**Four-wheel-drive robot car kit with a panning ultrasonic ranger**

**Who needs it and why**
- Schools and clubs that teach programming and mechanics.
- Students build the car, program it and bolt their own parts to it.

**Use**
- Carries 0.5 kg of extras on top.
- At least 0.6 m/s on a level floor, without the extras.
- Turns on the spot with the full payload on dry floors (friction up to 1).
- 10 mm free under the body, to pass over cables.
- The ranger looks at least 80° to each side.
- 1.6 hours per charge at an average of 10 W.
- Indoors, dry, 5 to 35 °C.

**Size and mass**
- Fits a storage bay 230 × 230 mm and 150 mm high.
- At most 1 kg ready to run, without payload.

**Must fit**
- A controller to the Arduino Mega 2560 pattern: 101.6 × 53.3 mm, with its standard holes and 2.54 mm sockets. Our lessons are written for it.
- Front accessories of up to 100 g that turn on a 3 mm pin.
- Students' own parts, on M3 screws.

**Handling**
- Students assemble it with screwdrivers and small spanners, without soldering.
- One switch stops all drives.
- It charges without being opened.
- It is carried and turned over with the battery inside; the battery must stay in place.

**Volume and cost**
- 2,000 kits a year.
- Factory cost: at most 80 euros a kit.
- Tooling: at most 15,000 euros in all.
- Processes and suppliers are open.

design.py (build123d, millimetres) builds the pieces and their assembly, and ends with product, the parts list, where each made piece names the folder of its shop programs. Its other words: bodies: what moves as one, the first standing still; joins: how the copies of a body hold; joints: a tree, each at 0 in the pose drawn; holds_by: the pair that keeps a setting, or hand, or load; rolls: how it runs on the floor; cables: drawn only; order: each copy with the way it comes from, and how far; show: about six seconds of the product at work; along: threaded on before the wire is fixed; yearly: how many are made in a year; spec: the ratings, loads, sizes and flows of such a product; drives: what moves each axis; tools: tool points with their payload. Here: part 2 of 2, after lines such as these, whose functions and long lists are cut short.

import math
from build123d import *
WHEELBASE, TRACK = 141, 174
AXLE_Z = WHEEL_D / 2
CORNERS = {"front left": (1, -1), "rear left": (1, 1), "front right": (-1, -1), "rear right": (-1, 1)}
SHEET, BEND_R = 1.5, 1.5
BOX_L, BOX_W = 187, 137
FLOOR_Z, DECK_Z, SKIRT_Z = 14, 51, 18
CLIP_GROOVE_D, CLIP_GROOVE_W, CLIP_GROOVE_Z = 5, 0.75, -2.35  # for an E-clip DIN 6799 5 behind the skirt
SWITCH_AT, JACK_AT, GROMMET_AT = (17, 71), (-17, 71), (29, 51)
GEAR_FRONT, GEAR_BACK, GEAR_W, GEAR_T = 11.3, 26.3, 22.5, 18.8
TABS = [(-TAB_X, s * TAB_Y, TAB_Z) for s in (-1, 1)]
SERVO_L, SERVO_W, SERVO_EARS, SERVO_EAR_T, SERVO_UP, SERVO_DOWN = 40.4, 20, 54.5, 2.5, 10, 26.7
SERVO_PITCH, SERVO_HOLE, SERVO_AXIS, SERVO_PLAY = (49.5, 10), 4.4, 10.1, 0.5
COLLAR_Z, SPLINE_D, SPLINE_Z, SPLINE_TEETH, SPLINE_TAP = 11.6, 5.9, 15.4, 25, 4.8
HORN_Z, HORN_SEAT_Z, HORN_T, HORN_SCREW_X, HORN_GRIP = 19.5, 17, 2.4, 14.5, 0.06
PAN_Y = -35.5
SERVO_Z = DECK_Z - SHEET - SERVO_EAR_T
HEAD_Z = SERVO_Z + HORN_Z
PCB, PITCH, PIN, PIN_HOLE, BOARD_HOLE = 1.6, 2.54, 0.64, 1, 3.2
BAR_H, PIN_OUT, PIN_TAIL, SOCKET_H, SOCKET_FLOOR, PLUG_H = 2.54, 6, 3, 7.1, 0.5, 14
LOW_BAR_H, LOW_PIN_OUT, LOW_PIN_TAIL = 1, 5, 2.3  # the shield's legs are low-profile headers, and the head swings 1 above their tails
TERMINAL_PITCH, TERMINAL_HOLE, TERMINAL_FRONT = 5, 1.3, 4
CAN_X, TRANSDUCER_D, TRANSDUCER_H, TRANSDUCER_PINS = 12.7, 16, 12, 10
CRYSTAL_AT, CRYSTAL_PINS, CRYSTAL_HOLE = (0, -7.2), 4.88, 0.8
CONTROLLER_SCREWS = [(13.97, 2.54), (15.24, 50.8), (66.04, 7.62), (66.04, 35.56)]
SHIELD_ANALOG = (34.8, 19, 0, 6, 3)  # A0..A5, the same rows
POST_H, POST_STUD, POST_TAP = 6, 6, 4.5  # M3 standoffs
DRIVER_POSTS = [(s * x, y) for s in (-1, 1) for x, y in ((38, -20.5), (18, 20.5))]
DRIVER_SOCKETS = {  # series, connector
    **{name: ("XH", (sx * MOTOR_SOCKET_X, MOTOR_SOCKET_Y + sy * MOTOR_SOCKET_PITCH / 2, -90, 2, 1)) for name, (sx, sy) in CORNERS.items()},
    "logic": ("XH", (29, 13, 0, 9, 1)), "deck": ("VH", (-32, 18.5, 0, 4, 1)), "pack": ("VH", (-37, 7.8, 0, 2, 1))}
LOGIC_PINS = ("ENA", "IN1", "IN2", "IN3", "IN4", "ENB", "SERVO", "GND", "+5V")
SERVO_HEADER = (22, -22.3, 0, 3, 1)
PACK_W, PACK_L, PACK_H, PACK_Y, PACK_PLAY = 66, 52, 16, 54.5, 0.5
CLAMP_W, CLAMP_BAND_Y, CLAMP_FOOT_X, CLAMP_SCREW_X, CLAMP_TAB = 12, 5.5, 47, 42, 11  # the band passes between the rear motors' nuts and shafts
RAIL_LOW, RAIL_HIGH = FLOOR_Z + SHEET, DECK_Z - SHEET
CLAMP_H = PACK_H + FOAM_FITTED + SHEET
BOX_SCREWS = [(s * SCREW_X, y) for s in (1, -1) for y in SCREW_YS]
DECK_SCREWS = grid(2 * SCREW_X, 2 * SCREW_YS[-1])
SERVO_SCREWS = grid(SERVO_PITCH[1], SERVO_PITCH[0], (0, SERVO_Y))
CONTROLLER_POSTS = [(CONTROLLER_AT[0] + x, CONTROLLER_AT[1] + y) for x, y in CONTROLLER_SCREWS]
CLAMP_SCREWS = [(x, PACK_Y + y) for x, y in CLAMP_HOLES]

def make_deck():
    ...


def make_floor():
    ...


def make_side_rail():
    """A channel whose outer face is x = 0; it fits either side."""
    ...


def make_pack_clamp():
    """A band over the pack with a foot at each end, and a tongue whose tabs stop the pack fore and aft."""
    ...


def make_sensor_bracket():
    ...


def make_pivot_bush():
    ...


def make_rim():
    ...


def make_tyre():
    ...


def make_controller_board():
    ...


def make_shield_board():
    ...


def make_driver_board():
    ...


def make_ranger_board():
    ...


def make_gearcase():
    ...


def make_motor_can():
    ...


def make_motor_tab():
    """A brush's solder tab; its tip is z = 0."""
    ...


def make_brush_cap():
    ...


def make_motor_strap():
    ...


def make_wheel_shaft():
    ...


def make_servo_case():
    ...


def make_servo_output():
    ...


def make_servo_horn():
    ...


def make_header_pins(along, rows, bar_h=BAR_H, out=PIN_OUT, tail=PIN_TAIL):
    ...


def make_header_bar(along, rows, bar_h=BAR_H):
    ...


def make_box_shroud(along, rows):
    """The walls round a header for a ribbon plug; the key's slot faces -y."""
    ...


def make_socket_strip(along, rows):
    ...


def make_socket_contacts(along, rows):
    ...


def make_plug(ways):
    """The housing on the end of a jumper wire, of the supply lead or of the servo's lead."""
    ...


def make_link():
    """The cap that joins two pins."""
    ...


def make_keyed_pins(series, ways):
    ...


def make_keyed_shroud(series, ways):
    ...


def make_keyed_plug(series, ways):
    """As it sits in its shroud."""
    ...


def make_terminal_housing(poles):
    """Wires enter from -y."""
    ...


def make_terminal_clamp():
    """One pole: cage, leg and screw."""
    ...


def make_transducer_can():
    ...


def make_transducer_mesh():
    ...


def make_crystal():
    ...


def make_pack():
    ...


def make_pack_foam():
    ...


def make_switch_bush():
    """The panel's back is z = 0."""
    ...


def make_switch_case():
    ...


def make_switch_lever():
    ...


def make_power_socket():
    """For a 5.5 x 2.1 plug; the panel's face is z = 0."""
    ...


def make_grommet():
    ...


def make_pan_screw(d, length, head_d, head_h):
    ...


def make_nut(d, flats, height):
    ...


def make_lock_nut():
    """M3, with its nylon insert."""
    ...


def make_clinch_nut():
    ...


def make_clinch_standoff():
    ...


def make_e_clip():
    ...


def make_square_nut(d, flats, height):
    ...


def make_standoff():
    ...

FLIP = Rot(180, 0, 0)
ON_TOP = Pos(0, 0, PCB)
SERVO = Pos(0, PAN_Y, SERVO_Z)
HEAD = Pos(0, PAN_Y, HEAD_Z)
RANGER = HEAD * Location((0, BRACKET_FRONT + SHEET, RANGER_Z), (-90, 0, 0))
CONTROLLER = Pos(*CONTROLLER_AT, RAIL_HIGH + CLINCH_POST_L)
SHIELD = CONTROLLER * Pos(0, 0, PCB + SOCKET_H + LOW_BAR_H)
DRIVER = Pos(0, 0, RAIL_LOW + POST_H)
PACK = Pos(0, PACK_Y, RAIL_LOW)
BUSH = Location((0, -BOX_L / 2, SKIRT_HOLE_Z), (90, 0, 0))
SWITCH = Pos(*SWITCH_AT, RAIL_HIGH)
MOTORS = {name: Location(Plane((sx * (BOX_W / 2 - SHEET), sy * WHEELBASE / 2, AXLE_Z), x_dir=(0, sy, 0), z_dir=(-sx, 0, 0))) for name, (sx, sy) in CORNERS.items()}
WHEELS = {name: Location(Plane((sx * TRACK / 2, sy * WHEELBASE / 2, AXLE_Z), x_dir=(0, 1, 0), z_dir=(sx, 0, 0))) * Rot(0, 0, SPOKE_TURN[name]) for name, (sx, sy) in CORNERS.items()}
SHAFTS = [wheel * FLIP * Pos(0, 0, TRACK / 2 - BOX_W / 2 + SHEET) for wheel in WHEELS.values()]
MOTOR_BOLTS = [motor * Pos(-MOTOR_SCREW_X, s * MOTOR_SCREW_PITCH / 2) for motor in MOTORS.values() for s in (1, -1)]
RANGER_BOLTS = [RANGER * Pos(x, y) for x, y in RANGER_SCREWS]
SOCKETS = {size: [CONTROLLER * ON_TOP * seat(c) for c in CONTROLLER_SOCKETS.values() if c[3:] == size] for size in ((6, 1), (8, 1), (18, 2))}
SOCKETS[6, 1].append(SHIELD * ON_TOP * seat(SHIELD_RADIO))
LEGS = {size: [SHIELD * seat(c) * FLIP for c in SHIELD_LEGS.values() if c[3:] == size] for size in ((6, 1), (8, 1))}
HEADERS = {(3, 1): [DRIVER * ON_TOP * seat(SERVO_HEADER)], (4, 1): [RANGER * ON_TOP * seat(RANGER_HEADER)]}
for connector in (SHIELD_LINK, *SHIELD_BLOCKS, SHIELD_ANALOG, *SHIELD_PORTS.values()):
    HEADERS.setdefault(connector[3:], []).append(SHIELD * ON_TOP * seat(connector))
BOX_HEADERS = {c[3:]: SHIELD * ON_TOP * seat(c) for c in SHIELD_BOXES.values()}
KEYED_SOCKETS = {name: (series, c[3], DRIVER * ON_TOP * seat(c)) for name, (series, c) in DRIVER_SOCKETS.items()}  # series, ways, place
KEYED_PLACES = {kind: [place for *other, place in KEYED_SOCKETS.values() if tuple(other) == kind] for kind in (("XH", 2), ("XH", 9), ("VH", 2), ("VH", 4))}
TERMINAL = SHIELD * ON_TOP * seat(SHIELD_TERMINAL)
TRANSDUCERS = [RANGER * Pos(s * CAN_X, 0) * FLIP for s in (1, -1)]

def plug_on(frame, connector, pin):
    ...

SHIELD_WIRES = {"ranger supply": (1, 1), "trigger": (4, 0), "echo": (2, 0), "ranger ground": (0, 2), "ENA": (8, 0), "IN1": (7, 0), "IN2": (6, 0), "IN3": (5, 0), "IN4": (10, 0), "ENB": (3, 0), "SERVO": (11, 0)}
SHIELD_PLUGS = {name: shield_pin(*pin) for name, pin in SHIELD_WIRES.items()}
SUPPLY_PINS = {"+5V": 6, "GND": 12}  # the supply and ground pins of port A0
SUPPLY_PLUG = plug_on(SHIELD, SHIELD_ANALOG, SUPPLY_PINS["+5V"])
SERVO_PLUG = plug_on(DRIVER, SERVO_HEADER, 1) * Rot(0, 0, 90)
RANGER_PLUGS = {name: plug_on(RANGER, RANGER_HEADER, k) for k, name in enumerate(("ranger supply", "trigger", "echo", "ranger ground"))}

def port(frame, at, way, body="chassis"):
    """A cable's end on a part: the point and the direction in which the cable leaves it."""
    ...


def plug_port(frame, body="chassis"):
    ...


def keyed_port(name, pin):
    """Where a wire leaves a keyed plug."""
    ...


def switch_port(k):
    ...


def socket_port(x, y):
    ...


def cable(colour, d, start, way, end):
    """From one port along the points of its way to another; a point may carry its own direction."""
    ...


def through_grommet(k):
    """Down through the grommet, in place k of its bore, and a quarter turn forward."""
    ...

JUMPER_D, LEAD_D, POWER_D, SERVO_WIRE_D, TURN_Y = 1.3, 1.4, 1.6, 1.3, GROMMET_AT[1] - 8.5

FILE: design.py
RANGER_WIRES = {  # long loops, slack for the whole pan
    "ranger supply": ("red", [(-8, -29, 75), (-22, -33, 83), (-27, -28, 94), (-6, -17, 98), (18, 0, 105), (36, 16, 112), (35, 31, 113), (18, 36, 108), (7, 27, 98)]),
    "trigger": ("blue", [(1, -29.5, 75), (13, -33, 85), (20, -24, 98), (12, -12, 114), (0, 4, 121), (9, 24, 120), (27, 34, 115), (33, 25, 110), (17, 16, 111), (0, 16, 105)]),
    "echo": ("yellow", [(5, -29.5, 73.5), (22, -28, 79), (34, -20, 83), (39, -10, 95), (30, 0, 114), (12, 8, 125), (-3, 15, 128), (-11, 21, 112), (-3, 19, 94)]),
    "ranger ground": ("white", [(8, -29.5, 71.5), (25, -29.5, 75), (38, -19, 79), (51, -5, 83), (51, 10, 88), (35, 22, 94), (14, 26, 91)])}
LOGIC_WIRES = {  # colour, place in the grommet, arch over the boards
    "ENA": ("blue", 4, [(-16, 22, 94), (-9, 32, 99), (0, 44, 84), (18, 50, 67)]),
    "IN1": ("black", 5, [(-11, 22, 88), (-2, 34, 88), (13, 45, 76)]),
    "IN2": ("black", 6, [(-8, 21, 89), (3, 31, 89), (18, 44, 75)]),
    "IN3": ("grey", 7, [(-4, 21, 88), (9, 29, 93), (24, 37, 95), (30, 46, 82)]),
    "IN4": ("white", 3, [(-21, 23, 90), (-7, 36, 90), (14, 51, 79)]),
    "ENB": ("blue", 8, [(-6, 23, 99), (-10, 31, 118), (-11, 39, 96), (4, 42, 81), (27, 42, 68)]),
    "SERVO": ("white", 2, [(-24, 26, 91), (-8, 44, 95), (15, 56, 92), (28, 57, 76)]),
    "+5V": ("red", 1, [(-30, 2, 90), (-26, -9, 96), (-2, -8, 101), (18, 13, 109), (24, 36, 109), (34, 52, 90), (36, 58, 70)]),
    "GND": ("white", 0, [(-23, 10, 90), (-2, 15, 97), (16, 27, 102), (30, 41, 93), (33, 50, 73)])}
SHIELD_ENDS = {**{name: plug_port(plug) for name, plug in SHIELD_PLUGS.items()}, **{name: plug_port(plug_on(SHIELD, SHIELD_ANALOG, pin)) for name, pin in SUPPLY_PINS.items()}}
CABLES = [cable(colour, JUMPER_D, plug_port(RANGER_PLUGS[name], "head"), way, SHIELD_ENDS[name]) for name, (colour, way) in RANGER_WIRES.items()]
for name, (colour, place, arch) in LOGIC_WIRES.items():
    end = keyed_port("logic", LOGIC_PINS.index(name))
    CABLES.append(cable(colour, JUMPER_D, SHIELD_ENDS[name], [*arch, *through_grommet(place), (end[1].X, 20, 40, 0, -1, 0)], end))
for s, colour in zip((-1, 0, 1), ("brown", "red", "orange")):  # the servo's flat lead: ground, supply, signal. Its slack is folded beside the servo
    side = s * SERVO_WIRE_D
    way = [(side, -19, 32.5, 0, 0, 1), (side, -13, 39, 0, 1, 0.2), (7, -6 - side, 39.5, 1, 0, 0), (14 - side, -13, 37.5, 0, -1, -0.4), (15 - side, -40, 24),
           (18 - side, -73, 20, 0, -1, 0), (20 - side, -85, 32, 0, 0, 1), (22 - side, -73, 44, 0, 1, 0), (22 - side, -28.5, 46, 0, 1, 0)]
    CABLES.append(cable(colour, SERVO_WIRE_D, port(SERVO, (side, SERVO_AXIS + 0.4, 6 - SERVO_DOWN), (0, 1, 0)), way, plug_port(plug_on(DRIVER, SERVO_HEADER, 1 - s))))
CABLES += [  # the pack's lead; then socket and switch, whose leads are long enough to plug in with the deck laid forward
    cable("black", POWER_D, port(PACK, (-18, -PACK_L / 2, 13), (0, -1, 0)), [(-18, 22, 35, 0, 0, 1), (-20, 12, 44), (-32.5, 5.8, 46.5, -1, 0, 0)], keyed_port("pack", 0)),
    cable("red", POWER_D, port(PACK, (-21, -PACK_L / 2, 13), (0, -1, 0)), [(-21, 22, 35, 0, 0, 1), (-22, 16, 42.5), (-28.5, 8.5, 46, -1, -0.3, 0)], keyed_port("pack", 1)),
    cable("black", LEAD_D, socket_port(-1, 0), [(-26.5, 65, 41, 0, -1, 0.2), (-20.5, 59.5, 42.5, 1, 0, 0.1), (8, 59.5, 45, 1, 0, 0), (13.5, 54, 45, 0, -1, 0), (8, 48.5, 45, -1, 0, 0),
                                                (-24, 48.5, 45, -1, 0, 0), (-38, 25, 46, 0, -1, 0)], keyed_port("deck", 0)),
    cable("red", LEAD_D, socket_port(0, -1), [(-11, 62, 41, 1, 0, 0.2), (8, 62, 45, 1, 0, 0), (16, 54, 45, 0, -1, 0), (8, 46, 45, -1, 0, 0), (-22, 46, 45, -1, 0, 0), (-34, 25, 46, 0, -1, 0)], keyed_port("deck", 1)),
    cable("red", POWER_D, switch_port(0), [(12, 48, 39), (9, 14, 40, 0, -1, 0), (3, 8, 40, -1, 0, 0), (-3, 14, 40, 0, 1, 0), (-3, 28, 40, 0, 1, 0), (-16, 40, 42, -1, 0, 0.2), (-30, 25, 46, 0, -1, 0)], keyed_port("deck", 2)),
    cable("red", POWER_D, switch_port(1), [(15, 47, 39), (12, 14, 40, 0, -1, 0), (3, 5, 40, -1, 0, 0), (-6, 14, 40, 0, 1, 0), (-6, 28, 40, 0, 1, 0), (-16, 37, 42, -1, 0, 0.2), (-26, 25, 46, 0, -1, 0)], keyed_port("deck", 3))]
MOTOR_LEADS = {  # front or rear, upper or lower tab: the way on the left side, which ends in line with the plug's pin
    (-1, True): [(34, -24, 42, -1, 0, 0), (28, -18.5, 41, 0, 1, -0.3)], (-1, False): [(41, -23, 30), (34, -24, 35), (28, -18.5, 37.5, 0, 1, 0.2)],
    (1, True): [(42, 16.5, 39, 0, -1, 0), (46, 10, 40.5, 1, -0.6, 0), (50, 4, 40.5, 0, -1, -0.2)], (1, False): [(42.5, 17.3, 27.3, 0, -1, 0), (47, 10, 30), (51, 3.5, 35, 0, -1, 0.7)]}
for name, (sx, sy) in CORNERS.items():
    for pole, colour in enumerate(("red", "black")):
        tab, end = port(MOTORS[name], TABS[pole], (0, 0, 1)), keyed_port(name, pole)
        way = [[value * flip for value, flip in zip(point, (sx, 1, 1) * 2)] for point in MOTOR_LEADS[sy, tab[1].Z > AXLE_Z]]
        CABLES.append(cable(colour, LEAD_D, tab, [*way, (end[1].X + 5.5 * sx * sy, end[1].Y, end[1].Z + 5.5, -sx * sy, 0, 0)], end))

if __name__ == "__main__":
    rail, rim, tyre = make_side_rail(), make_rim(), make_tyre()
    gearcase, can, brush_cap, strap, shaft = make_gearcase(), make_motor_can(), make_brush_cap(), make_motor_strap(), make_wheel_shaft()
    m3x5, m3x25 = (make_pan_screw(3, length, 5.6, 2.4) for length in (5, 25))
    m4x8, m2x6, m16x5 = make_pan_screw(4, 8, 7, 2.6), make_pan_screw(2, 6, 4, 1.6), make_pan_screw(1.6, 5, 3.2, 1.3)
    nut4, nut3, nut2, nut16 = make_square_nut(4, 7, 3.2), make_lock_nut(), make_nut(2, 4, 1.6), make_nut(1.6, 3.2, 1.3)
    post, clinch, clinch_post = make_standoff(), make_clinch_nut(), make_clinch_standoff()
    strips, contacts = ({size: make(*size) for size in SOCKETS} for make in (make_socket_strip, make_socket_contacts))
    bars, pins = ({size: make(*size) for size in HEADERS} for make in (make_header_bar, make_header_pins))
    low_bars = {size: make_header_bar(*size, LOW_BAR_H) for size in LEGS}
    low_pins = {size: make_header_pins(*size, LOW_BAR_H, LOW_PIN_OUT, LOW_PIN_TAIL) for size in LEGS}
    shrouds, keyed, plugs = ({kind: make(*kind) for kind in KEYED_PLACES} for make in (make_keyed_shroud, make_keyed_pins, make_keyed_plug))
    pole_clamp, plug = make_terminal_clamp(), make_plug(1)
    transducer, mesh, motor_tab, one_pin = make_transducer_can(), make_transducer_mesh(), make_motor_tab(), make_header_pins(1, 1)
    assembly = Compound(children=[
        Location() * make_floor(),  # Floor-1
        Location() * make_deck(),  # Deck-1
        *[Rot(0, 0, turn) * Pos(BOX_W / 2, 0, 0) * rail for turn in (0, 180)],  # Side rail
        *[Pos(x, y, RAIL_LOW + SHEET) * clinch for x, y in BOX_SCREWS],  # Clinch nut
        *[Pos(x, y, RAIL_HIGH - SHEET) * FLIP * clinch for x, y in DECK_SCREWS],  # Clinch nut
        *[Pos(x, y, FLOOR_Z) * FLIP * clinch for x, y in CLAMP_SCREWS],  # Clinch nut
        BUSH * make_pivot_bush(),  # Pivot bush-1
        BUSH * Location((0, 0, CLIP_GROOVE_Z), (0, 0, 90)) * make_e_clip(),  # Bush clip-1
        *[Pos(x, y, DECK_Z) * m3x5 for x, y in DECK_SCREWS],  # Deck screw with thread lock
        *[Pos(x, y, FLOOR_Z) * FLIP * m3x5 for x, y in BOX_SCREWS],  # Floor screw with thread lock
        *[place * rim for place in WHEELS.values()],  # Rim
        *[place * tyre for place in WHEELS.values()],  # Tyre
        *[place * gearcase for place in MOTORS.values()],  # Gearcase
        *[place * can for place in MOTORS.values()],  # Motor can
        *[place * brush_cap for place in MOTORS.values()],  # Brush cap
        *[place * Pos(*at) * motor_tab for place in MOTORS.values() for at in TABS],  # Motor tab
        *[place * strap for place in MOTORS.values()],  # Motor strap
        *[place * shaft for place in SHAFTS],  # Wheel shaft
        *[place * Pos(0, 0, -SHEET) * FLIP * m3x25 for place in MOTOR_BOLTS],  # Motor screw
        *[place * Pos(0, 0, GEAR_T) * nut3 for place in MOTOR_BOLTS],  # Motor nut
        SERVO * make_servo_case(),  # Servo case-1
        SERVO * make_servo_output(),  # Servo output-1
        SERVO * make_servo_horn(),  # Servo horn-1
        *[Pos(x, y, DECK_Z) * m4x8 for x, y in SERVO_SCREWS],  # Servo screw
        *[Pos(x, y, SERVO_Z) * FLIP * nut4 for x, y in SERVO_SCREWS],  # Servo nut
        SERVO * Pos(0, 0, HORN_SEAT_Z) * m3x5,  # Horn screw-1
        HEAD * make_sensor_bracket(),  # Sensor bracket-1
        *[HEAD * Pos(s * HORN_SCREW_X, 0, SHEET) * m2x6 for s in (1, -1)],  # Bracket screw
        *[HEAD * Pos(s * HORN_SCREW_X, 0, -HORN_T) * FLIP * nut2 for s in (1, -1)],  # Bracket nut
        RANGER * make_ranger_board(),  # Ranger board-1
        *[place * transducer for place in TRANSDUCERS],  # Transducer can
        *[place * mesh for place in TRANSDUCERS],  # Transducer mesh
        RANGER * Pos(*CRYSTAL_AT) * FLIP * make_crystal(),  # Crystal-1
        *[place * Pos(0, 0, -SHEET) * FLIP * m16x5 for place in RANGER_BOLTS],  # Ranger screw
        *[place * ON_TOP * nut16 for place in RANGER_BOLTS],  # Ranger nut
        CONTROLLER * make_controller_board(),  # Controller board-1
        *[Pos(x, y, RAIL_HIGH) * clinch_post for x, y in CONTROLLER_POSTS],  # Clinch standoff
        *[CONTROLLER * Pos(x, y, PCB) * m3x5 for x, y in CONTROLLER_SCREWS],  # Standoff screw
        *[place * strips[6, 1] for place in SOCKETS[6, 1]],  # Socket 1x6 strip
        *[place * contacts[6, 1] for place in SOCKETS[6, 1]],  # Socket 1x6 contacts
        *[place * strips[8, 1] for place in SOCKETS[8, 1]],  # Socket 1x8 strip
        *[place * contacts[8, 1] for place in SOCKETS[8, 1]],  # Socket 1x8 contacts
        *[place * strips[18, 2] for place in SOCKETS[18, 2]],  # Socket 2x18 strip
        *[place * contacts[18, 2] for place in SOCKETS[18, 2]],  # Socket 2x18 contacts
        SHIELD * make_shield_board(),  # Shield board-1
        *[place * bars[2, 1] for place in HEADERS[2, 1]],  # Header 1x2 bar
        *[place * pins[2, 1] for place in HEADERS[2, 1]],  # Header 1x2 pins
        *[place * Pos(0, 0, BAR_H) * make_link() for place in HEADERS[2, 1]],  # Supply link
        *[place * bars[3, 1] for place in HEADERS[3, 1]],  # Header 1x3 bar
        *[place * pins[3, 1] for place in HEADERS[3, 1]],  # Header 1x3 pins
        *[place * bars[4, 1] for place in HEADERS[4, 1]],  # Header 1x4 bar
        *[place * spot * one_pin for place in HEADERS[4, 1] for spot in GridLocations(PITCH, 1, 4, 1)],  # Header 1x4 pins
        *[place * bars[6, 1] for place in HEADERS[6, 1]],  # Header 1x6 bar
        *[place * pins[6, 1] for place in HEADERS[6, 1]],  # Header 1x6 pins
        *[place * low_bars[6, 1] for place in LEGS[6, 1]],  # Low header 1x6 bar
        *[place * low_pins[6, 1] for place in LEGS[6, 1]],  # Low header 1x6 pins
        *[place * low_bars[8, 1] for place in LEGS[8, 1]],  # Low header 1x8 bar
        *[place * low_pins[8, 1] for place in LEGS[8, 1]],  # Low header 1x8 pins
        BOX_HEADERS[7, 2] * make_box_shroud(7, 2),  # Box header 2x7 shroud-1
        BOX_HEADERS[7, 2] * make_header_pins(7, 2),  # Box header 2x7 pins-1
        BOX_HEADERS[3, 2] * make_box_shroud(3, 2),  # Box header 2x3 shroud-1
        BOX_HEADERS[3, 2] * make_header_pins(3, 2),  # Box header 2x3 pins-1
        *[place * bars[4, 3] for place in HEADERS[4, 3]],  # Header 3x4 bar
        *[place * row * pins[4, 1] for place in HEADERS[4, 3] for row in GridLocations(1, PITCH, 1, 3)],  # Header 3x4 pins
        *[place * bars[6, 3] for place in HEADERS[6, 3]],  # Header 3x6 bar
        *[place * row * pins[6, 1] for place in HEADERS[6, 3] for row in GridLocations(1, PITCH, 1, 3)],  # Header 3x6 pins
        *[place * plug for place in (*SHIELD_PLUGS.values(), *RANGER_PLUGS.values())],  # Jumper plug
        SUPPLY_PLUG * make_plug(3),  # Supply plug-1
        SERVO_PLUG * make_plug(3),  # Servo plug-1
        DRIVER * make_driver_board(),  # Driver board-1
        *[DRIVER * Pos(x, y) * FLIP * post for x, y in DRIVER_POSTS],  # Standoff
        *[DRIVER * Pos(x, y, PCB) * nut3 for x, y in DRIVER_POSTS],  # Standoff nut
        *[Pos(x, y, FLOOR_Z) * FLIP * m3x5 for x, y in DRIVER_POSTS],  # Standoff screw
        TERMINAL * make_terminal_housing(2),  # Terminal 2P housing-1
        *[TERMINAL * pole * pole_clamp for pole in GridLocations(TERMINAL_PITCH, 1, 2, 1)],  # Terminal 2P clamp
        *[place * shrouds["XH", 2] for place in KEYED_PLACES["XH", 2]],  # Header XH2 shroud
        *[place * keyed["XH", 2] for place in KEYED_PLACES["XH", 2]],  # Header XH2 pins
        *[place * plugs["XH", 2] for place in KEYED_PLACES["XH", 2]],  # Plug XH2
        *[place * shrouds["XH", 9] for place in KEYED_PLACES["XH", 9]],  # Header XH9 shroud
        *[place * keyed["XH", 9] for place in KEYED_PLACES["XH", 9]],  # Header XH9 pins
        *[place * plugs["XH", 9] for place in KEYED_PLACES["XH", 9]],  # Plug XH9
        *[place * shrouds["VH", 2] for place in KEYED_PLACES["VH", 2]],  # Header VH2 shroud
        *[place * keyed["VH", 2] for place in KEYED_PLACES["VH", 2]],  # Header VH2 pins
        *[place * plugs["VH", 2] for place in KEYED_PLACES["VH", 2]],  # Plug VH2
        *[place * shrouds["VH", 4] for place in KEYED_PLACES["VH", 4]],  # Header VH4 shroud
        *[place * keyed["VH", 4] for place in KEYED_PLACES["VH", 4]],  # Header VH4 pins
        *[place * plugs["VH", 4] for place in KEYED_PLACES["VH", 4]],  # Plug VH4
        PACK * make_pack(),  # Battery pack-1
        PACK * make_pack_clamp(),  # Pack clamp-1
        PACK * Pos(0, CLAMP_BAND_Y, CLAMP_H - SHEET) * make_pack_foam(),  # Pack foam-1
        *[Pos(x, y, RAIL_LOW + SHEET) * m3x5 for x, y in CLAMP_SCREWS],  # Clamp screw with thread lock
        SWITCH * make_switch_bush(),  # Power switch bush-1
        SWITCH * make_switch_case(),  # Power switch case-1
        SWITCH * make_switch_lever(),  # Power switch lever-1
        Pos(*SWITCH_AT, DECK_Z) * make_nut(6, 8, 2),  # Switch nut-1
        Pos(*JACK_AT, DECK_Z) * make_power_socket(),  # Power socket-1
        Pos(*JACK_AT, RAIL_HIGH) * FLIP * make_nut(8, 13, 4),  # Socket nut-1
        Pos(*GROMMET_AT, DECK_Z) * make_grommet(),  # Grommet-1
    ])


def copies(name, *numbers):
    """Name-1 to Name-n for one number, else from the first number to the second."""
    first, last = (1, *numbers)[-2:]
    return [f"{name}-{k}" for k in range(first, last + 1)]


def put(names, way, travel):
    return {"put": names, "from": way, "travel": travel}


def bought(name, material, finish, grams, **more):
    return {"bought": name, "material": material, "finish": finish, "grams": grams, **more}


def thread(male, d, pitch, start, end):
    return {"male": male, "d": d, "pitch": pitch, "from": [0, 0, start], "to": [0, 0, end]}


def sheet_piece(folder):
    return {"folder": folder, "material": "aluminium 5052-H32", "finish": "black anodised"}


def header(kind, k):
    count = PIN_GROUPS.get(kind, 1)
    return [f"Header {kind} bar-{k}", *copies(f"Header {kind} pins", count * (k - 1) + 1, count * k)]


def low_header(kind, k):
    return [f"Low header {kind} bar-{k}", f"Low header {kind} pins-{k}"]


def socket(kind, k):
    return [f"Socket {kind} strip-{k}", f"Socket {kind} contacts-{k}"]


def keyed_copies(name):
    """Shroud, pins and plug of one of the keyed sockets."""
    series, ways, _ = KEYED_SOCKETS[name]
    k = [other for other, kind in KEYED_SOCKETS.items() if kind[:2] == (series, ways)].index(name) + 1
    return [f"Header {series}{ways} shroud-{k}", f"Header {series}{ways} pins-{k}", f"Plug {series}{ways}-{k}"]


def rail_group(k):
    side = 1 if k == 1 else -1
    motors = [put([f"{part}-{n}" for part in ("Gearcase", "Motor can", "Brush cap", "Motor strap", "Wheel shaft")] + copies("Motor tab", 2 * n - 1, 2 * n), [-side, 0, 0], 30) for n in (2 * k - 1, 2 * k)]
    nuts = [put(copies("Clinch nut", 4 * k - 3, 4 * k), ABOVE, 5), put(copies("Clinch nut", 13 - 2 * k, 14 - 2 * k), BELOW, 5)]
    return {"group": f"rail {k}", "steps": [{"put": [f"Side rail-{k}"]}, *nuts, *motors, put(copies("Motor screw", 4 * k - 3, 4 * k), [side, 0, 0], 30), put(copies("Motor nut", 4 * k - 3, 4 * k), [-side, 0, 0], 15)]}


ABOVE, BELOW, AHEAD, BEHIND = [0, 0, 1], [0, 0, -1], [0, -1, 0], [0, 1, 0]
GEAR_MOTOR = "TT gear motor 1:48, 3-6 V, 220 rpm, 0.08 N m, shaft on both sides, with 100 nF suppression capacitor"  # the capacitor between the tabs is not drawn
SERVO_UNIT = "hobby servo standard 40 g, plastic gears, potentiometer, 4.8-6 V, 0.4 N m"
TOGGLE = "miniature toggle switch MTS-101, on-off, M6 bush, 6 A"
TRANSDUCER = "ultrasonic transducer 40 kHz, 16 mm"
KEYED_KINDS = {"XH": ("2.5 mm pitch, 3 A", "black plastic", 0.1), "VH": ("3.96 mm pitch, 10 A", "white plastic", 0.35)}  # rating, colour, grams a way
HEADER_KINDS = {"1x2": 2, "1x3": 3, "1x4": 4, "1x6": 6, "3x4": 12, "3x6": 18}
LEG_KINDS, BOX_KINDS = {"1x6": 6, "1x8": 8}, {"2x7": 14, "2x3": 6}
PIN_GROUPS = {"1x4": 4, "3x4": 3, "3x6": 3}  # single pins in the four-way strips, rows in the shield's blocks
SOCKET_KINDS = {"1x6": 6, "1x8": 8, "2x18": 36}
CONTROLLER_PARTS = [socket("1x6", 1), *[socket("1x8", k) for k in range(1, 6)], socket("2x18", 1)]
SHIELD_UNDER = [low_header("1x6", 1), low_header("1x8", 1), low_header("1x8", 2), low_header("1x6", 2)]
SHIELD_OVER = [*[header("3x4", k) for k in range(1, 5)], header("3x6", 1), header("1x2", 1), *[header("1x4", k) for k in range(2, 5)], header("1x6", 1), header("1x6", 2), socket("1x6", 2),
               *[[f"Box header {kind} shroud-1", f"Box header {kind} pins-1"] for kind in BOX_KINDS], ["Terminal 2P housing-1", *copies("Terminal 2P clamp", 2)]]
DRIVER_PARTS = [header("1x3", 1), *[keyed_copies(name)[:2] for name in DRIVER_SOCKETS]]
RANGER_FACE = [["Transducer mesh-1", "Transducer can-1"], ["Transducer mesh-2", "Transducer can-2"], ["Crystal-1"]]
PLUGGED = [header("3x4", 4 - number // 4)[1 + row] for number, row in SHIELD_WIRES.values()] + header("1x4", 1)[1:]
SHIELD_JUMPERS, RANGER_JUMPERS = copies("Jumper plug", len(SHIELD_WIRES)), copies("Jumper plug", len(SHIELD_WIRES) + 1, len(PLUGGED))

product = {
    "name": "Four-wheel-drive robot car kit with panning ultrasonic ranger",
    "yearly": 2000,
    "pieces": {
        "Deck": sheet_piece("deck"),
        "Floor": sheet_piece("floor"),
        "Side rail": sheet_piece("side_rail"),
        "Sensor bracket": sheet_piece("sensor_bracket"),
        "Pack clamp": sheet_piece("pack_clamp"),
        "Pivot bush": {"folder": "pivot_bush", "material": "acetal (POM)", "finish": "#c9ccd6 plastic"},
        "Rim": {"folder": "rim", "material": "ABS", "finish": "#f2e81e plastic"},
        "Tyre": {"folder": "tyre", "material": "rubber NR", "finish": "black rubber"},
        "Controller board": {"folder": "controller_board", "material": "FR4", "finish": "#14507d plastic"},
        "Shield board": {"folder": "shield_board", "material": "FR4", "finish": "#14407d plastic"},
        "Driver board": {"folder": "driver_board", "material": "FR4", "finish": "#b01820 plastic"},
        "Ranger board": {"folder": "ranger_board", "material": "FR4", "finish": "#1c5096 plastic"},
        "Gearcase": bought(GEAR_MOTOR, "abs", "yellow plastic", 11),
        "Motor can": bought(GEAR_MOTOR, "zinc steel", "zinc steel", 15.5),
        "Brush cap": bought(GEAR_MOTOR, "nylon", "black plastic", 1.5),
        "Motor tab": bought(GEAR_MOTOR, "brass", "copper", 0.05),
        "Motor strap": bought(GEAR_MOTOR, "pc", "clear", 0.4, flexible=True),
        "Wheel shaft": bought(GEAR_MOTOR, "nylon", "white plastic", 1),
        "Servo case": bought(SERVO_UNIT, "abs", "black plastic", 38),
        "Servo output": bought(SERVO_UNIT, "brass", "brass", 1.2, threads=[thread(False, 3, 0.5, SPLINE_Z, SPLINE_Z - SPLINE_TAP)]),
        "Servo horn": bought("servo horn, two arms, 25 teeth, 7.3 high", "pom", "black plastic", 1.1),
        "Transducer can": bought(TRANSDUCER, "aluminium", "aluminium", 1.8),
        "Transducer mesh": bought(TRANSDUCER, "nylon", "#38383c plastic", 0.1),
        "Crystal": bought("crystal 8 MHz, HC-49/S", "steel", "nickel", 0.5),
        **{f"Header {kind} {part}": bought(f"male header strip {kind}, 2.54 pitch, 0.64 square pins, 3 A", material, finish, grams * ways)
           for kind, ways in HEADER_KINDS.items() for part, material, finish, grams in (("bar", "pbt", "black plastic", 0.02), ("pins", "brass", "tin", 0.04 / PIN_GROUPS.get(kind, 1)))},
        **{f"Low header {kind} {part}": bought(f"low-profile male header strip {kind}, 2.54 pitch, 0.64 square pins, bar 1 high, 3 A", material, finish, grams * ways)
           for kind, ways in LEG_KINDS.items() for part, material, finish, grams in (("bar", "pbt", "black plastic", 0.008), ("pins", "brass", "tin", 0.03))},
        **{f"Box header {kind} {part}": bought(f"shrouded box header {kind}, keyed, 2.54 pitch, 0.64 square pins, 1 A", material, finish, grams * ways)
           for kind, ways in BOX_KINDS.items() for part, material, finish, grams in (("shroud", "pbt", "black plastic", 0.12), ("pins", "brass", "tin", 0.04))},
        **{f"Socket {kind} {part}": bought(f"female header strip {kind}, 2.54 pitch, 7.1 high, 3 A", material, finish, grams * ways)
           for kind, ways in SOCKET_KINDS.items() for part, material, finish, grams in (("strip", "pbt", "black plastic", 0.04), ("contacts", "phosphor bronze", "tin", 0.02))},
        **{f"Terminal 2P {part}": bought("screw terminal KF301, 2 poles, 5 mm pitch, 300 V 10 A", material, finish, grams)
           for part, material, finish, grams in (("housing", "pa66", "#2f7fe0 plastic", 0.52), ("clamp", "brass", "tin", 0.6))},
        **{piece: bought(f"JST {series} {unit}, keyed, {ways} ways, {rating}", material, finish, share * grams * ways)
           for series, ways in KEYED_PLACES for rating, colour, grams in [KEYED_KINDS[series]] for piece, unit, material, finish, share in (
               (f"Header {series}{ways} shroud", "shrouded header", "pa66", colour, 0.8), (f"Header {series}{ways} pins", "shrouded header", "brass", "tin", 0.4),
               (f"Plug {series}{ways}", "plug with crimp contacts", "pa66", colour, 1.2))},
        "Supply link": bought("jumper cap, 2 ways, 2.54 mm pitch, 3 A", "pbt", "yellow plastic", 0.1),
        "Jumper plug": bought("jumper wire socket, 1 way, 2.54 mm pitch, 3 A", "pbt", "black plastic", 0.15),
        "Supply plug": bought("jumper wire socket, 3 ways, 2.54 mm pitch, 3 A", "pbt", "black plastic", 0.45),
        "Servo plug": bought("servo lead socket, 3 ways, 2.54 mm pitch, 3 A", "pbt", "black plastic", 0.45),
        "Battery pack": bought("lithium-ion battery pack 3S in a hard ABS case, 11.1 V 1.8 Ah, 9 A, 66 x 52 x 16, with protection board, balancer and thermistor", "abs", "black plastic", 125),
        "Pack foam": bought("EPDM foam pad 60 x 12 x 3, self-adhesive", "foam", "black rubber", 0.3),
        "Power switch bush": bought(TOGGLE, "brass", "nickel", 1.9, threads=[thread(True, 6, 0.75, 0.5, 9)]),
        "Switch nut": bought("panel nut M6 x 0.75, 8 across flats, 2 high", "brass", "nickel", 0.4, threads=[thread(False, 6, 0.75, 0, 2)]),
        "Power switch case": bought(TOGGLE, "thermoset plastic", "red plastic", 1.2),
        "Power switch lever": bought(TOGGLE, "brass", "chrome", 0.9),
        "Power socket": {"bought": "JACK 5.5x2.1"},
        "Socket nut": {"bought": "ISO4035 M8x1"},
        "Grommet": bought("rubber grommet for a 14 mm hole, 14 x 10, 1.5 mm panel", "rubber", "black rubber", 1.06, flexible=True),
        "Standoff": bought("male-female hexagon standoff M3 x 6 + 6, 5.5 across flats, brass", "brass", "brass", 1.4, threads=[thread(True, 3, 0.5, -0.75, -POST_STUD), thread(False, 3, 0.5, POST_H, POST_H - POST_TAP)]),
        # Every screw without a lock nut goes in with thread lock; on the deck's screws it is a nylon patch, which outlasts many openings.
        **{name: {"bought": "ISO7045 M3x5"} for name in ("Deck screw with thread lock", "Floor screw with thread lock", "Clamp screw with thread lock", "Standoff screw", "Horn screw")},
        "Clinch nut": {"bought": "CLINCH M3"},
        "Clinch standoff": {"bought": "STANDOFF M3x4"},
        "Bush clip": {"bought": "DIN6799 5"},
        "Motor screw": {"bought": "ISO7045 M3x25"},
        "Motor nut": {"bought": "ISO10511 M3"},
        "Standoff nut": {"bought": "ISO10511 M3"},
        "Servo screw": bought("pan head screw JIS B 1111 M4 x 8, cross recess", "steel", "nickel", 1.4, threads=[thread(True, 4, 0.7, 0, -8)]),
        "Servo nut": bought("square nut DIN 557 M4", "steel", "zinc steel", 0.9, threads=[thread(False, 4, 0.7, 0, 3.2)]),  # the servo's case keeps it from turning
        "Bracket screw": {"bought": "ISO7045 M2x6"},
        "Bracket nut": {"bought": "ISO4032 M2"},
        "Ranger screw": {"bought": "ISO7045 M1.6x5", "finish": "blackened steel"},
        "Ranger nut": {"bought": "ISO4032 M1.6"},
    },
    "bodies": {
        "chassis": ["Floor-1"],
        **{f"{name} wheel": [f"Rim-{k}", f"Tyre-{k}", f"Wheel shaft-{k}"] for k, name in enumerate(CORNERS, 1)},
        "head": ["Sensor bracket-1", "Servo output-1", "Servo horn-1", "Horn screw-1", "Ranger board-1", *copies("Bracket screw", 2), *copies("Bracket nut", 2), *sum(RANGER_FACE, []), *header("1x4", 1),
                 *copies("Ranger screw", 4), *copies("Ranger nut", 4), *RANGER_JUMPERS],
        "switch lever": ["Power switch lever-1"],
    },
    "joins": [
        ["Pivot bush-1", "Deck-1", "press"], ["Bush clip-1", "Pivot bush-1", "snap"], ["Grommet-1", "Deck-1", "snap"], ["Servo horn-1", "Servo output-1", "press"],
        *[[nut, f"Side rail-{1 if x > 0 else 2}", "press"] for nut, (x, _) in zip(copies("Clinch nut", 12), BOX_SCREWS + DECK_SCREWS)], *[[nut, "Floor-1", "press"] for nut in copies("Clinch nut", 13, 14)],
        *[[standoff, "Deck-1", "press"] for standoff in copies("Clinch standoff", 4)], ["Pack foam-1", "Pack clamp-1", "glue"],
        *[[f"Rim-{k}", f"{part}-{k}", "press"] for k in range(1, 5) for part in ("Wheel shaft", "Tyre")],  # the tyre is stretched on
        *[[metal, f"{name} board-1", "solder"] for name, parts in (("Controller", CONTROLLER_PARTS), ("Shield", SHIELD_UNDER + SHIELD_OVER), ("Driver", DRIVER_PARTS), ("Ranger", [*RANGER_FACE, header("1x4", 1)]))
          for part in parts for metal in part[1:] or part],
        # Pins are held in their sockets and plugs by spring contacts, and pull out by hand
        *[[leg[1], strip[1], "press"] for leg, strip in zip(SHIELD_UNDER, CONTROLLER_PARTS)],
        *[[name, pins, "press"] for name, pins in zip(SHIELD_JUMPERS + RANGER_JUMPERS, PLUGGED)], ["Servo plug-1", "Header 1x3 pins-1", "press"], ["Supply link-1", "Header 1x2 pins-1", "press"],
        *[["Supply plug-1", row, "press"] for row in header("3x6", 1)[1:]], *[[plug, pins, "press"] for _, pins, plug in map(keyed_copies, KEYED_SOCKETS)],
    ],
    "joints": [
        *[{"name": name, "type": "hinge", "on": "chassis", "moves": f"{name} wheel", "at": [sx * TRACK / 2, sy * WHEELBASE / 2, AXLE_Z], "axis": [1, 0, 0]} for name, (sx, sy) in CORNERS.items()],
        {"name": "pan", "type": "hinge", "on": "chassis", "moves": "head", "at": [0, PAN_Y, HEAD_Z], "axis": [0, 0, 1], "range": [-90, 90]},
        {"name": "power", "type": "hinge", "on": "chassis", "moves": "switch lever", "at": [*SWITCH_AT, RAIL_HIGH + 6.9], "axis": [0, 1, 0], "range": [-25, 0], "holds_by": ["Power switch bush-1", "Power switch lever-1"]},
    ],

    "drives": [
        # The gear motors' figures are for 6 V, which the driver holds from free running to stall when both sides pull alike (5.6 V if one side stalls alone).
        *[{"joint": name, "by": [f"Gearcase-{k}", f"Wheel shaft-{k}"], "rated": 0.03, "peak": 0.08, "speed": 1320} for k, name in enumerate(CORNERS, 1)],
        {"joint": "pan", "by": ["Servo case-1", "Servo output-1"], "rated": 0.13, "peak": 0.4, "speed": 300},
    ],
    "rolls": {"along": AHEAD, "wheels": [[name, f"Tyre-{k}"] for k, name in enumerate(CORNERS, 1)]},
    "tools": [{"on": "Deck-1", "at": [0, 0, DECK_Z], "payload_kg": 0.5}],
    # 11.1 V (9 to 12.6), 0.7 A cruising, 4 A with all motors stalled: pack > driver's 3.3 A resettable fuse > power switch > the three rails below. The switch is the only stop, and cuts all drives.
    # Charging, 12.6 V 1 A: power socket > 1.5 A resettable fuse > diode > the pack's side of the switch. A reversed plug is blocked, and the socket reaches no load past the open switch.
    # Motor rail, 4 A: a step-down converter gives 6 V and 0.28 V more for each ampere, which is what bridges and shunt drop. A stall shuts it off after 3 s, for 7 s.
    # Motors, 1 A each stalled, one keyed plug each: a dual bridge for the left pair (ENB D3, IN3 D5, IN4 D10), one for the right (ENA D8, IN1 D7, IN2 D6). EN wakes the chip, and the IN lines carry the PWM.
    # 6 V, 2 A: a second converter feeds the stall cut-off and the servo (1 A stalled; three-core lead to the driver, signal D11).
    # 5 V, 0.5 A: diode > regulator on the driver > supply plug on the shield's port A0 > controller (0.1 A). The diode keeps the controller's USB and jack (7 to 12 V) off the pack and the drives.
    # From the same 5 V: supply link > shield supply row > ranger (15 mA; trigger D4, echo D2; four jumpers).
    "cables": CABLES,
    "order": [
        rail_group(1), rail_group(2),
        {"group": "driver", "steps": [{"put": ["Driver board-1"]}, *[put(part, ABOVE, 25) for part in DRIVER_PARTS], put(copies("Standoff", 4), BELOW, 15), put(copies("Standoff nut", 4), ABOVE, 30)]},
        {"group": "clamp", "steps": [{"put": ["Pack clamp-1"]}, put(["Pack foam-1"], BELOW, 25)]},
        {"group": "deck", "steps": [
            {"put": ["Deck-1"]}, put(copies("Clinch standoff", 4), BELOW, 35),
            put(["Pivot bush-1"], AHEAD, 10), put(["Bush clip-1"], BELOW, 20), put(["Grommet-1"], ABOVE, 10), put(["Servo case-1", "Servo output-1"], BELOW, 50), put(copies("Servo screw", 4), ABOVE, 20),
            put(copies("Servo nut", 4), BELOW, 35),
            {"put": ["Power switch bush-1", "Power switch case-1", "Power switch lever-1"], "path": [[0, 0, -10], [-1.5, 0, 0], [0, 0, -45]]},
            {"put": ["Switch nut-1"], "path": [[0, 0, 9.5], [1.5, 0, 0], [0, 0, 15]]},
            put(["Power socket-1"], ABOVE, 30), put(["Socket nut-1"], BELOW, 35)]},
        {"group": "controller", "steps": [{"put": ["Controller board-1"]}, *[put(part, ABOVE, 15) for part in CONTROLLER_PARTS]]},
        {"group": "shield", "steps": [{"put": ["Shield board-1"]}, *[put(part, BELOW, 15) for part in SHIELD_UNDER], *[put(part, ABOVE, 15) for part in SHIELD_OVER], put(["Supply link-1"], ABOVE, 15)]},
        {"group": "ranger", "steps": [{"put": ["Ranger board-1"]}, *[put(part, AHEAD, 20) for part in RANGER_FACE], put(header("1x4", 1), BEHIND, 15)]},
        {"group": "bracket", "steps": [{"put": ["Sensor bracket-1"]}, put(["Servo horn-1"], BELOW, 10), put(copies("Bracket screw", 2), ABOVE, 35), put(copies("Bracket nut", 2), BELOW, 10)]},
        {"put": ["Floor-1"]}, put(copies("Clinch nut", 13, 14), BELOW, 5), put(["@rail 1"], ABOVE, 40), put(["@rail 2"], ABOVE, 40), put(copies("Floor screw with thread lock", 8), BELOW, 10),
        put(["@driver"], ABOVE, 40), put(copies("Standoff screw", 5, 8), BELOW, 10),
        put(["Battery pack-1"], ABOVE, 40), put(["@clamp"], ABOVE, 40), put(copies("Clamp screw with thread lock", 2), ABOVE, 40),
        put(["Servo plug-1"], ABOVE, 30), *[put(keyed_copies(name)[2:], ABOVE, 30) for name in DRIVER_SOCKETS],  # the pack's plug goes in last, with the switch off
        put(["@deck"], ABOVE, 45), put(copies("Deck screw with thread lock", 4), ABOVE, 25),
        put(["@controller"], ABOVE, 25), put(copies("Standoff screw", 4), ABOVE, 25), put(["@shield"], ABOVE, 25),
        put(["@bracket"], ABOVE, 25), put(["Horn screw-1"], ABOVE, 35),
        {"put": ["@ranger"], "path": [[0, TRANSDUCER_H + 1, 0], [0, 0, 30]]}, put(copies("Ranger screw", 4), AHEAD, 50), *[{"put": [name], "path": [[0, 5, 0], [0, 0, 30]]} for name in copies("Ranger nut", 4)],
        *[{"put": [name], "path": [[0, 7, 0], [0, 0, 30]]} for name in RANGER_JUMPERS],
        *[put([name], ABOVE, 25) for name in (*SHIELD_JUMPERS, "Supply plug-1")],
        *[step for k, (sx, _) in enumerate(CORNERS.values(), 1) for step in (
            {"group": f"wheel {k}", "steps": [{"put": [f"Rim-{k}"]}, put([f"Tyre-{k}"], [sx, 0, 0], 30)]}, put([f"@wheel {k}"], [sx, 0, 0], 40))],
    ],
    "show": [
        {"move": {"power": -25}, "seconds": 0.4}, {"move": {"roll": 220}, "seconds": 1.6}, {"move": {"pan": 80}, "seconds": 0.7}, {"move": {"pan": -80}, "seconds": 1.1},
        {"move": {"pan": 0}, "seconds": 0.7}, {"move": {"roll": 0}, "seconds": 1.6},
    ],
    "spec": {"size": [200, 206, None], "grams": 900, "volts": 11.1, "watts": 10, "run_hours": 1.6},
}
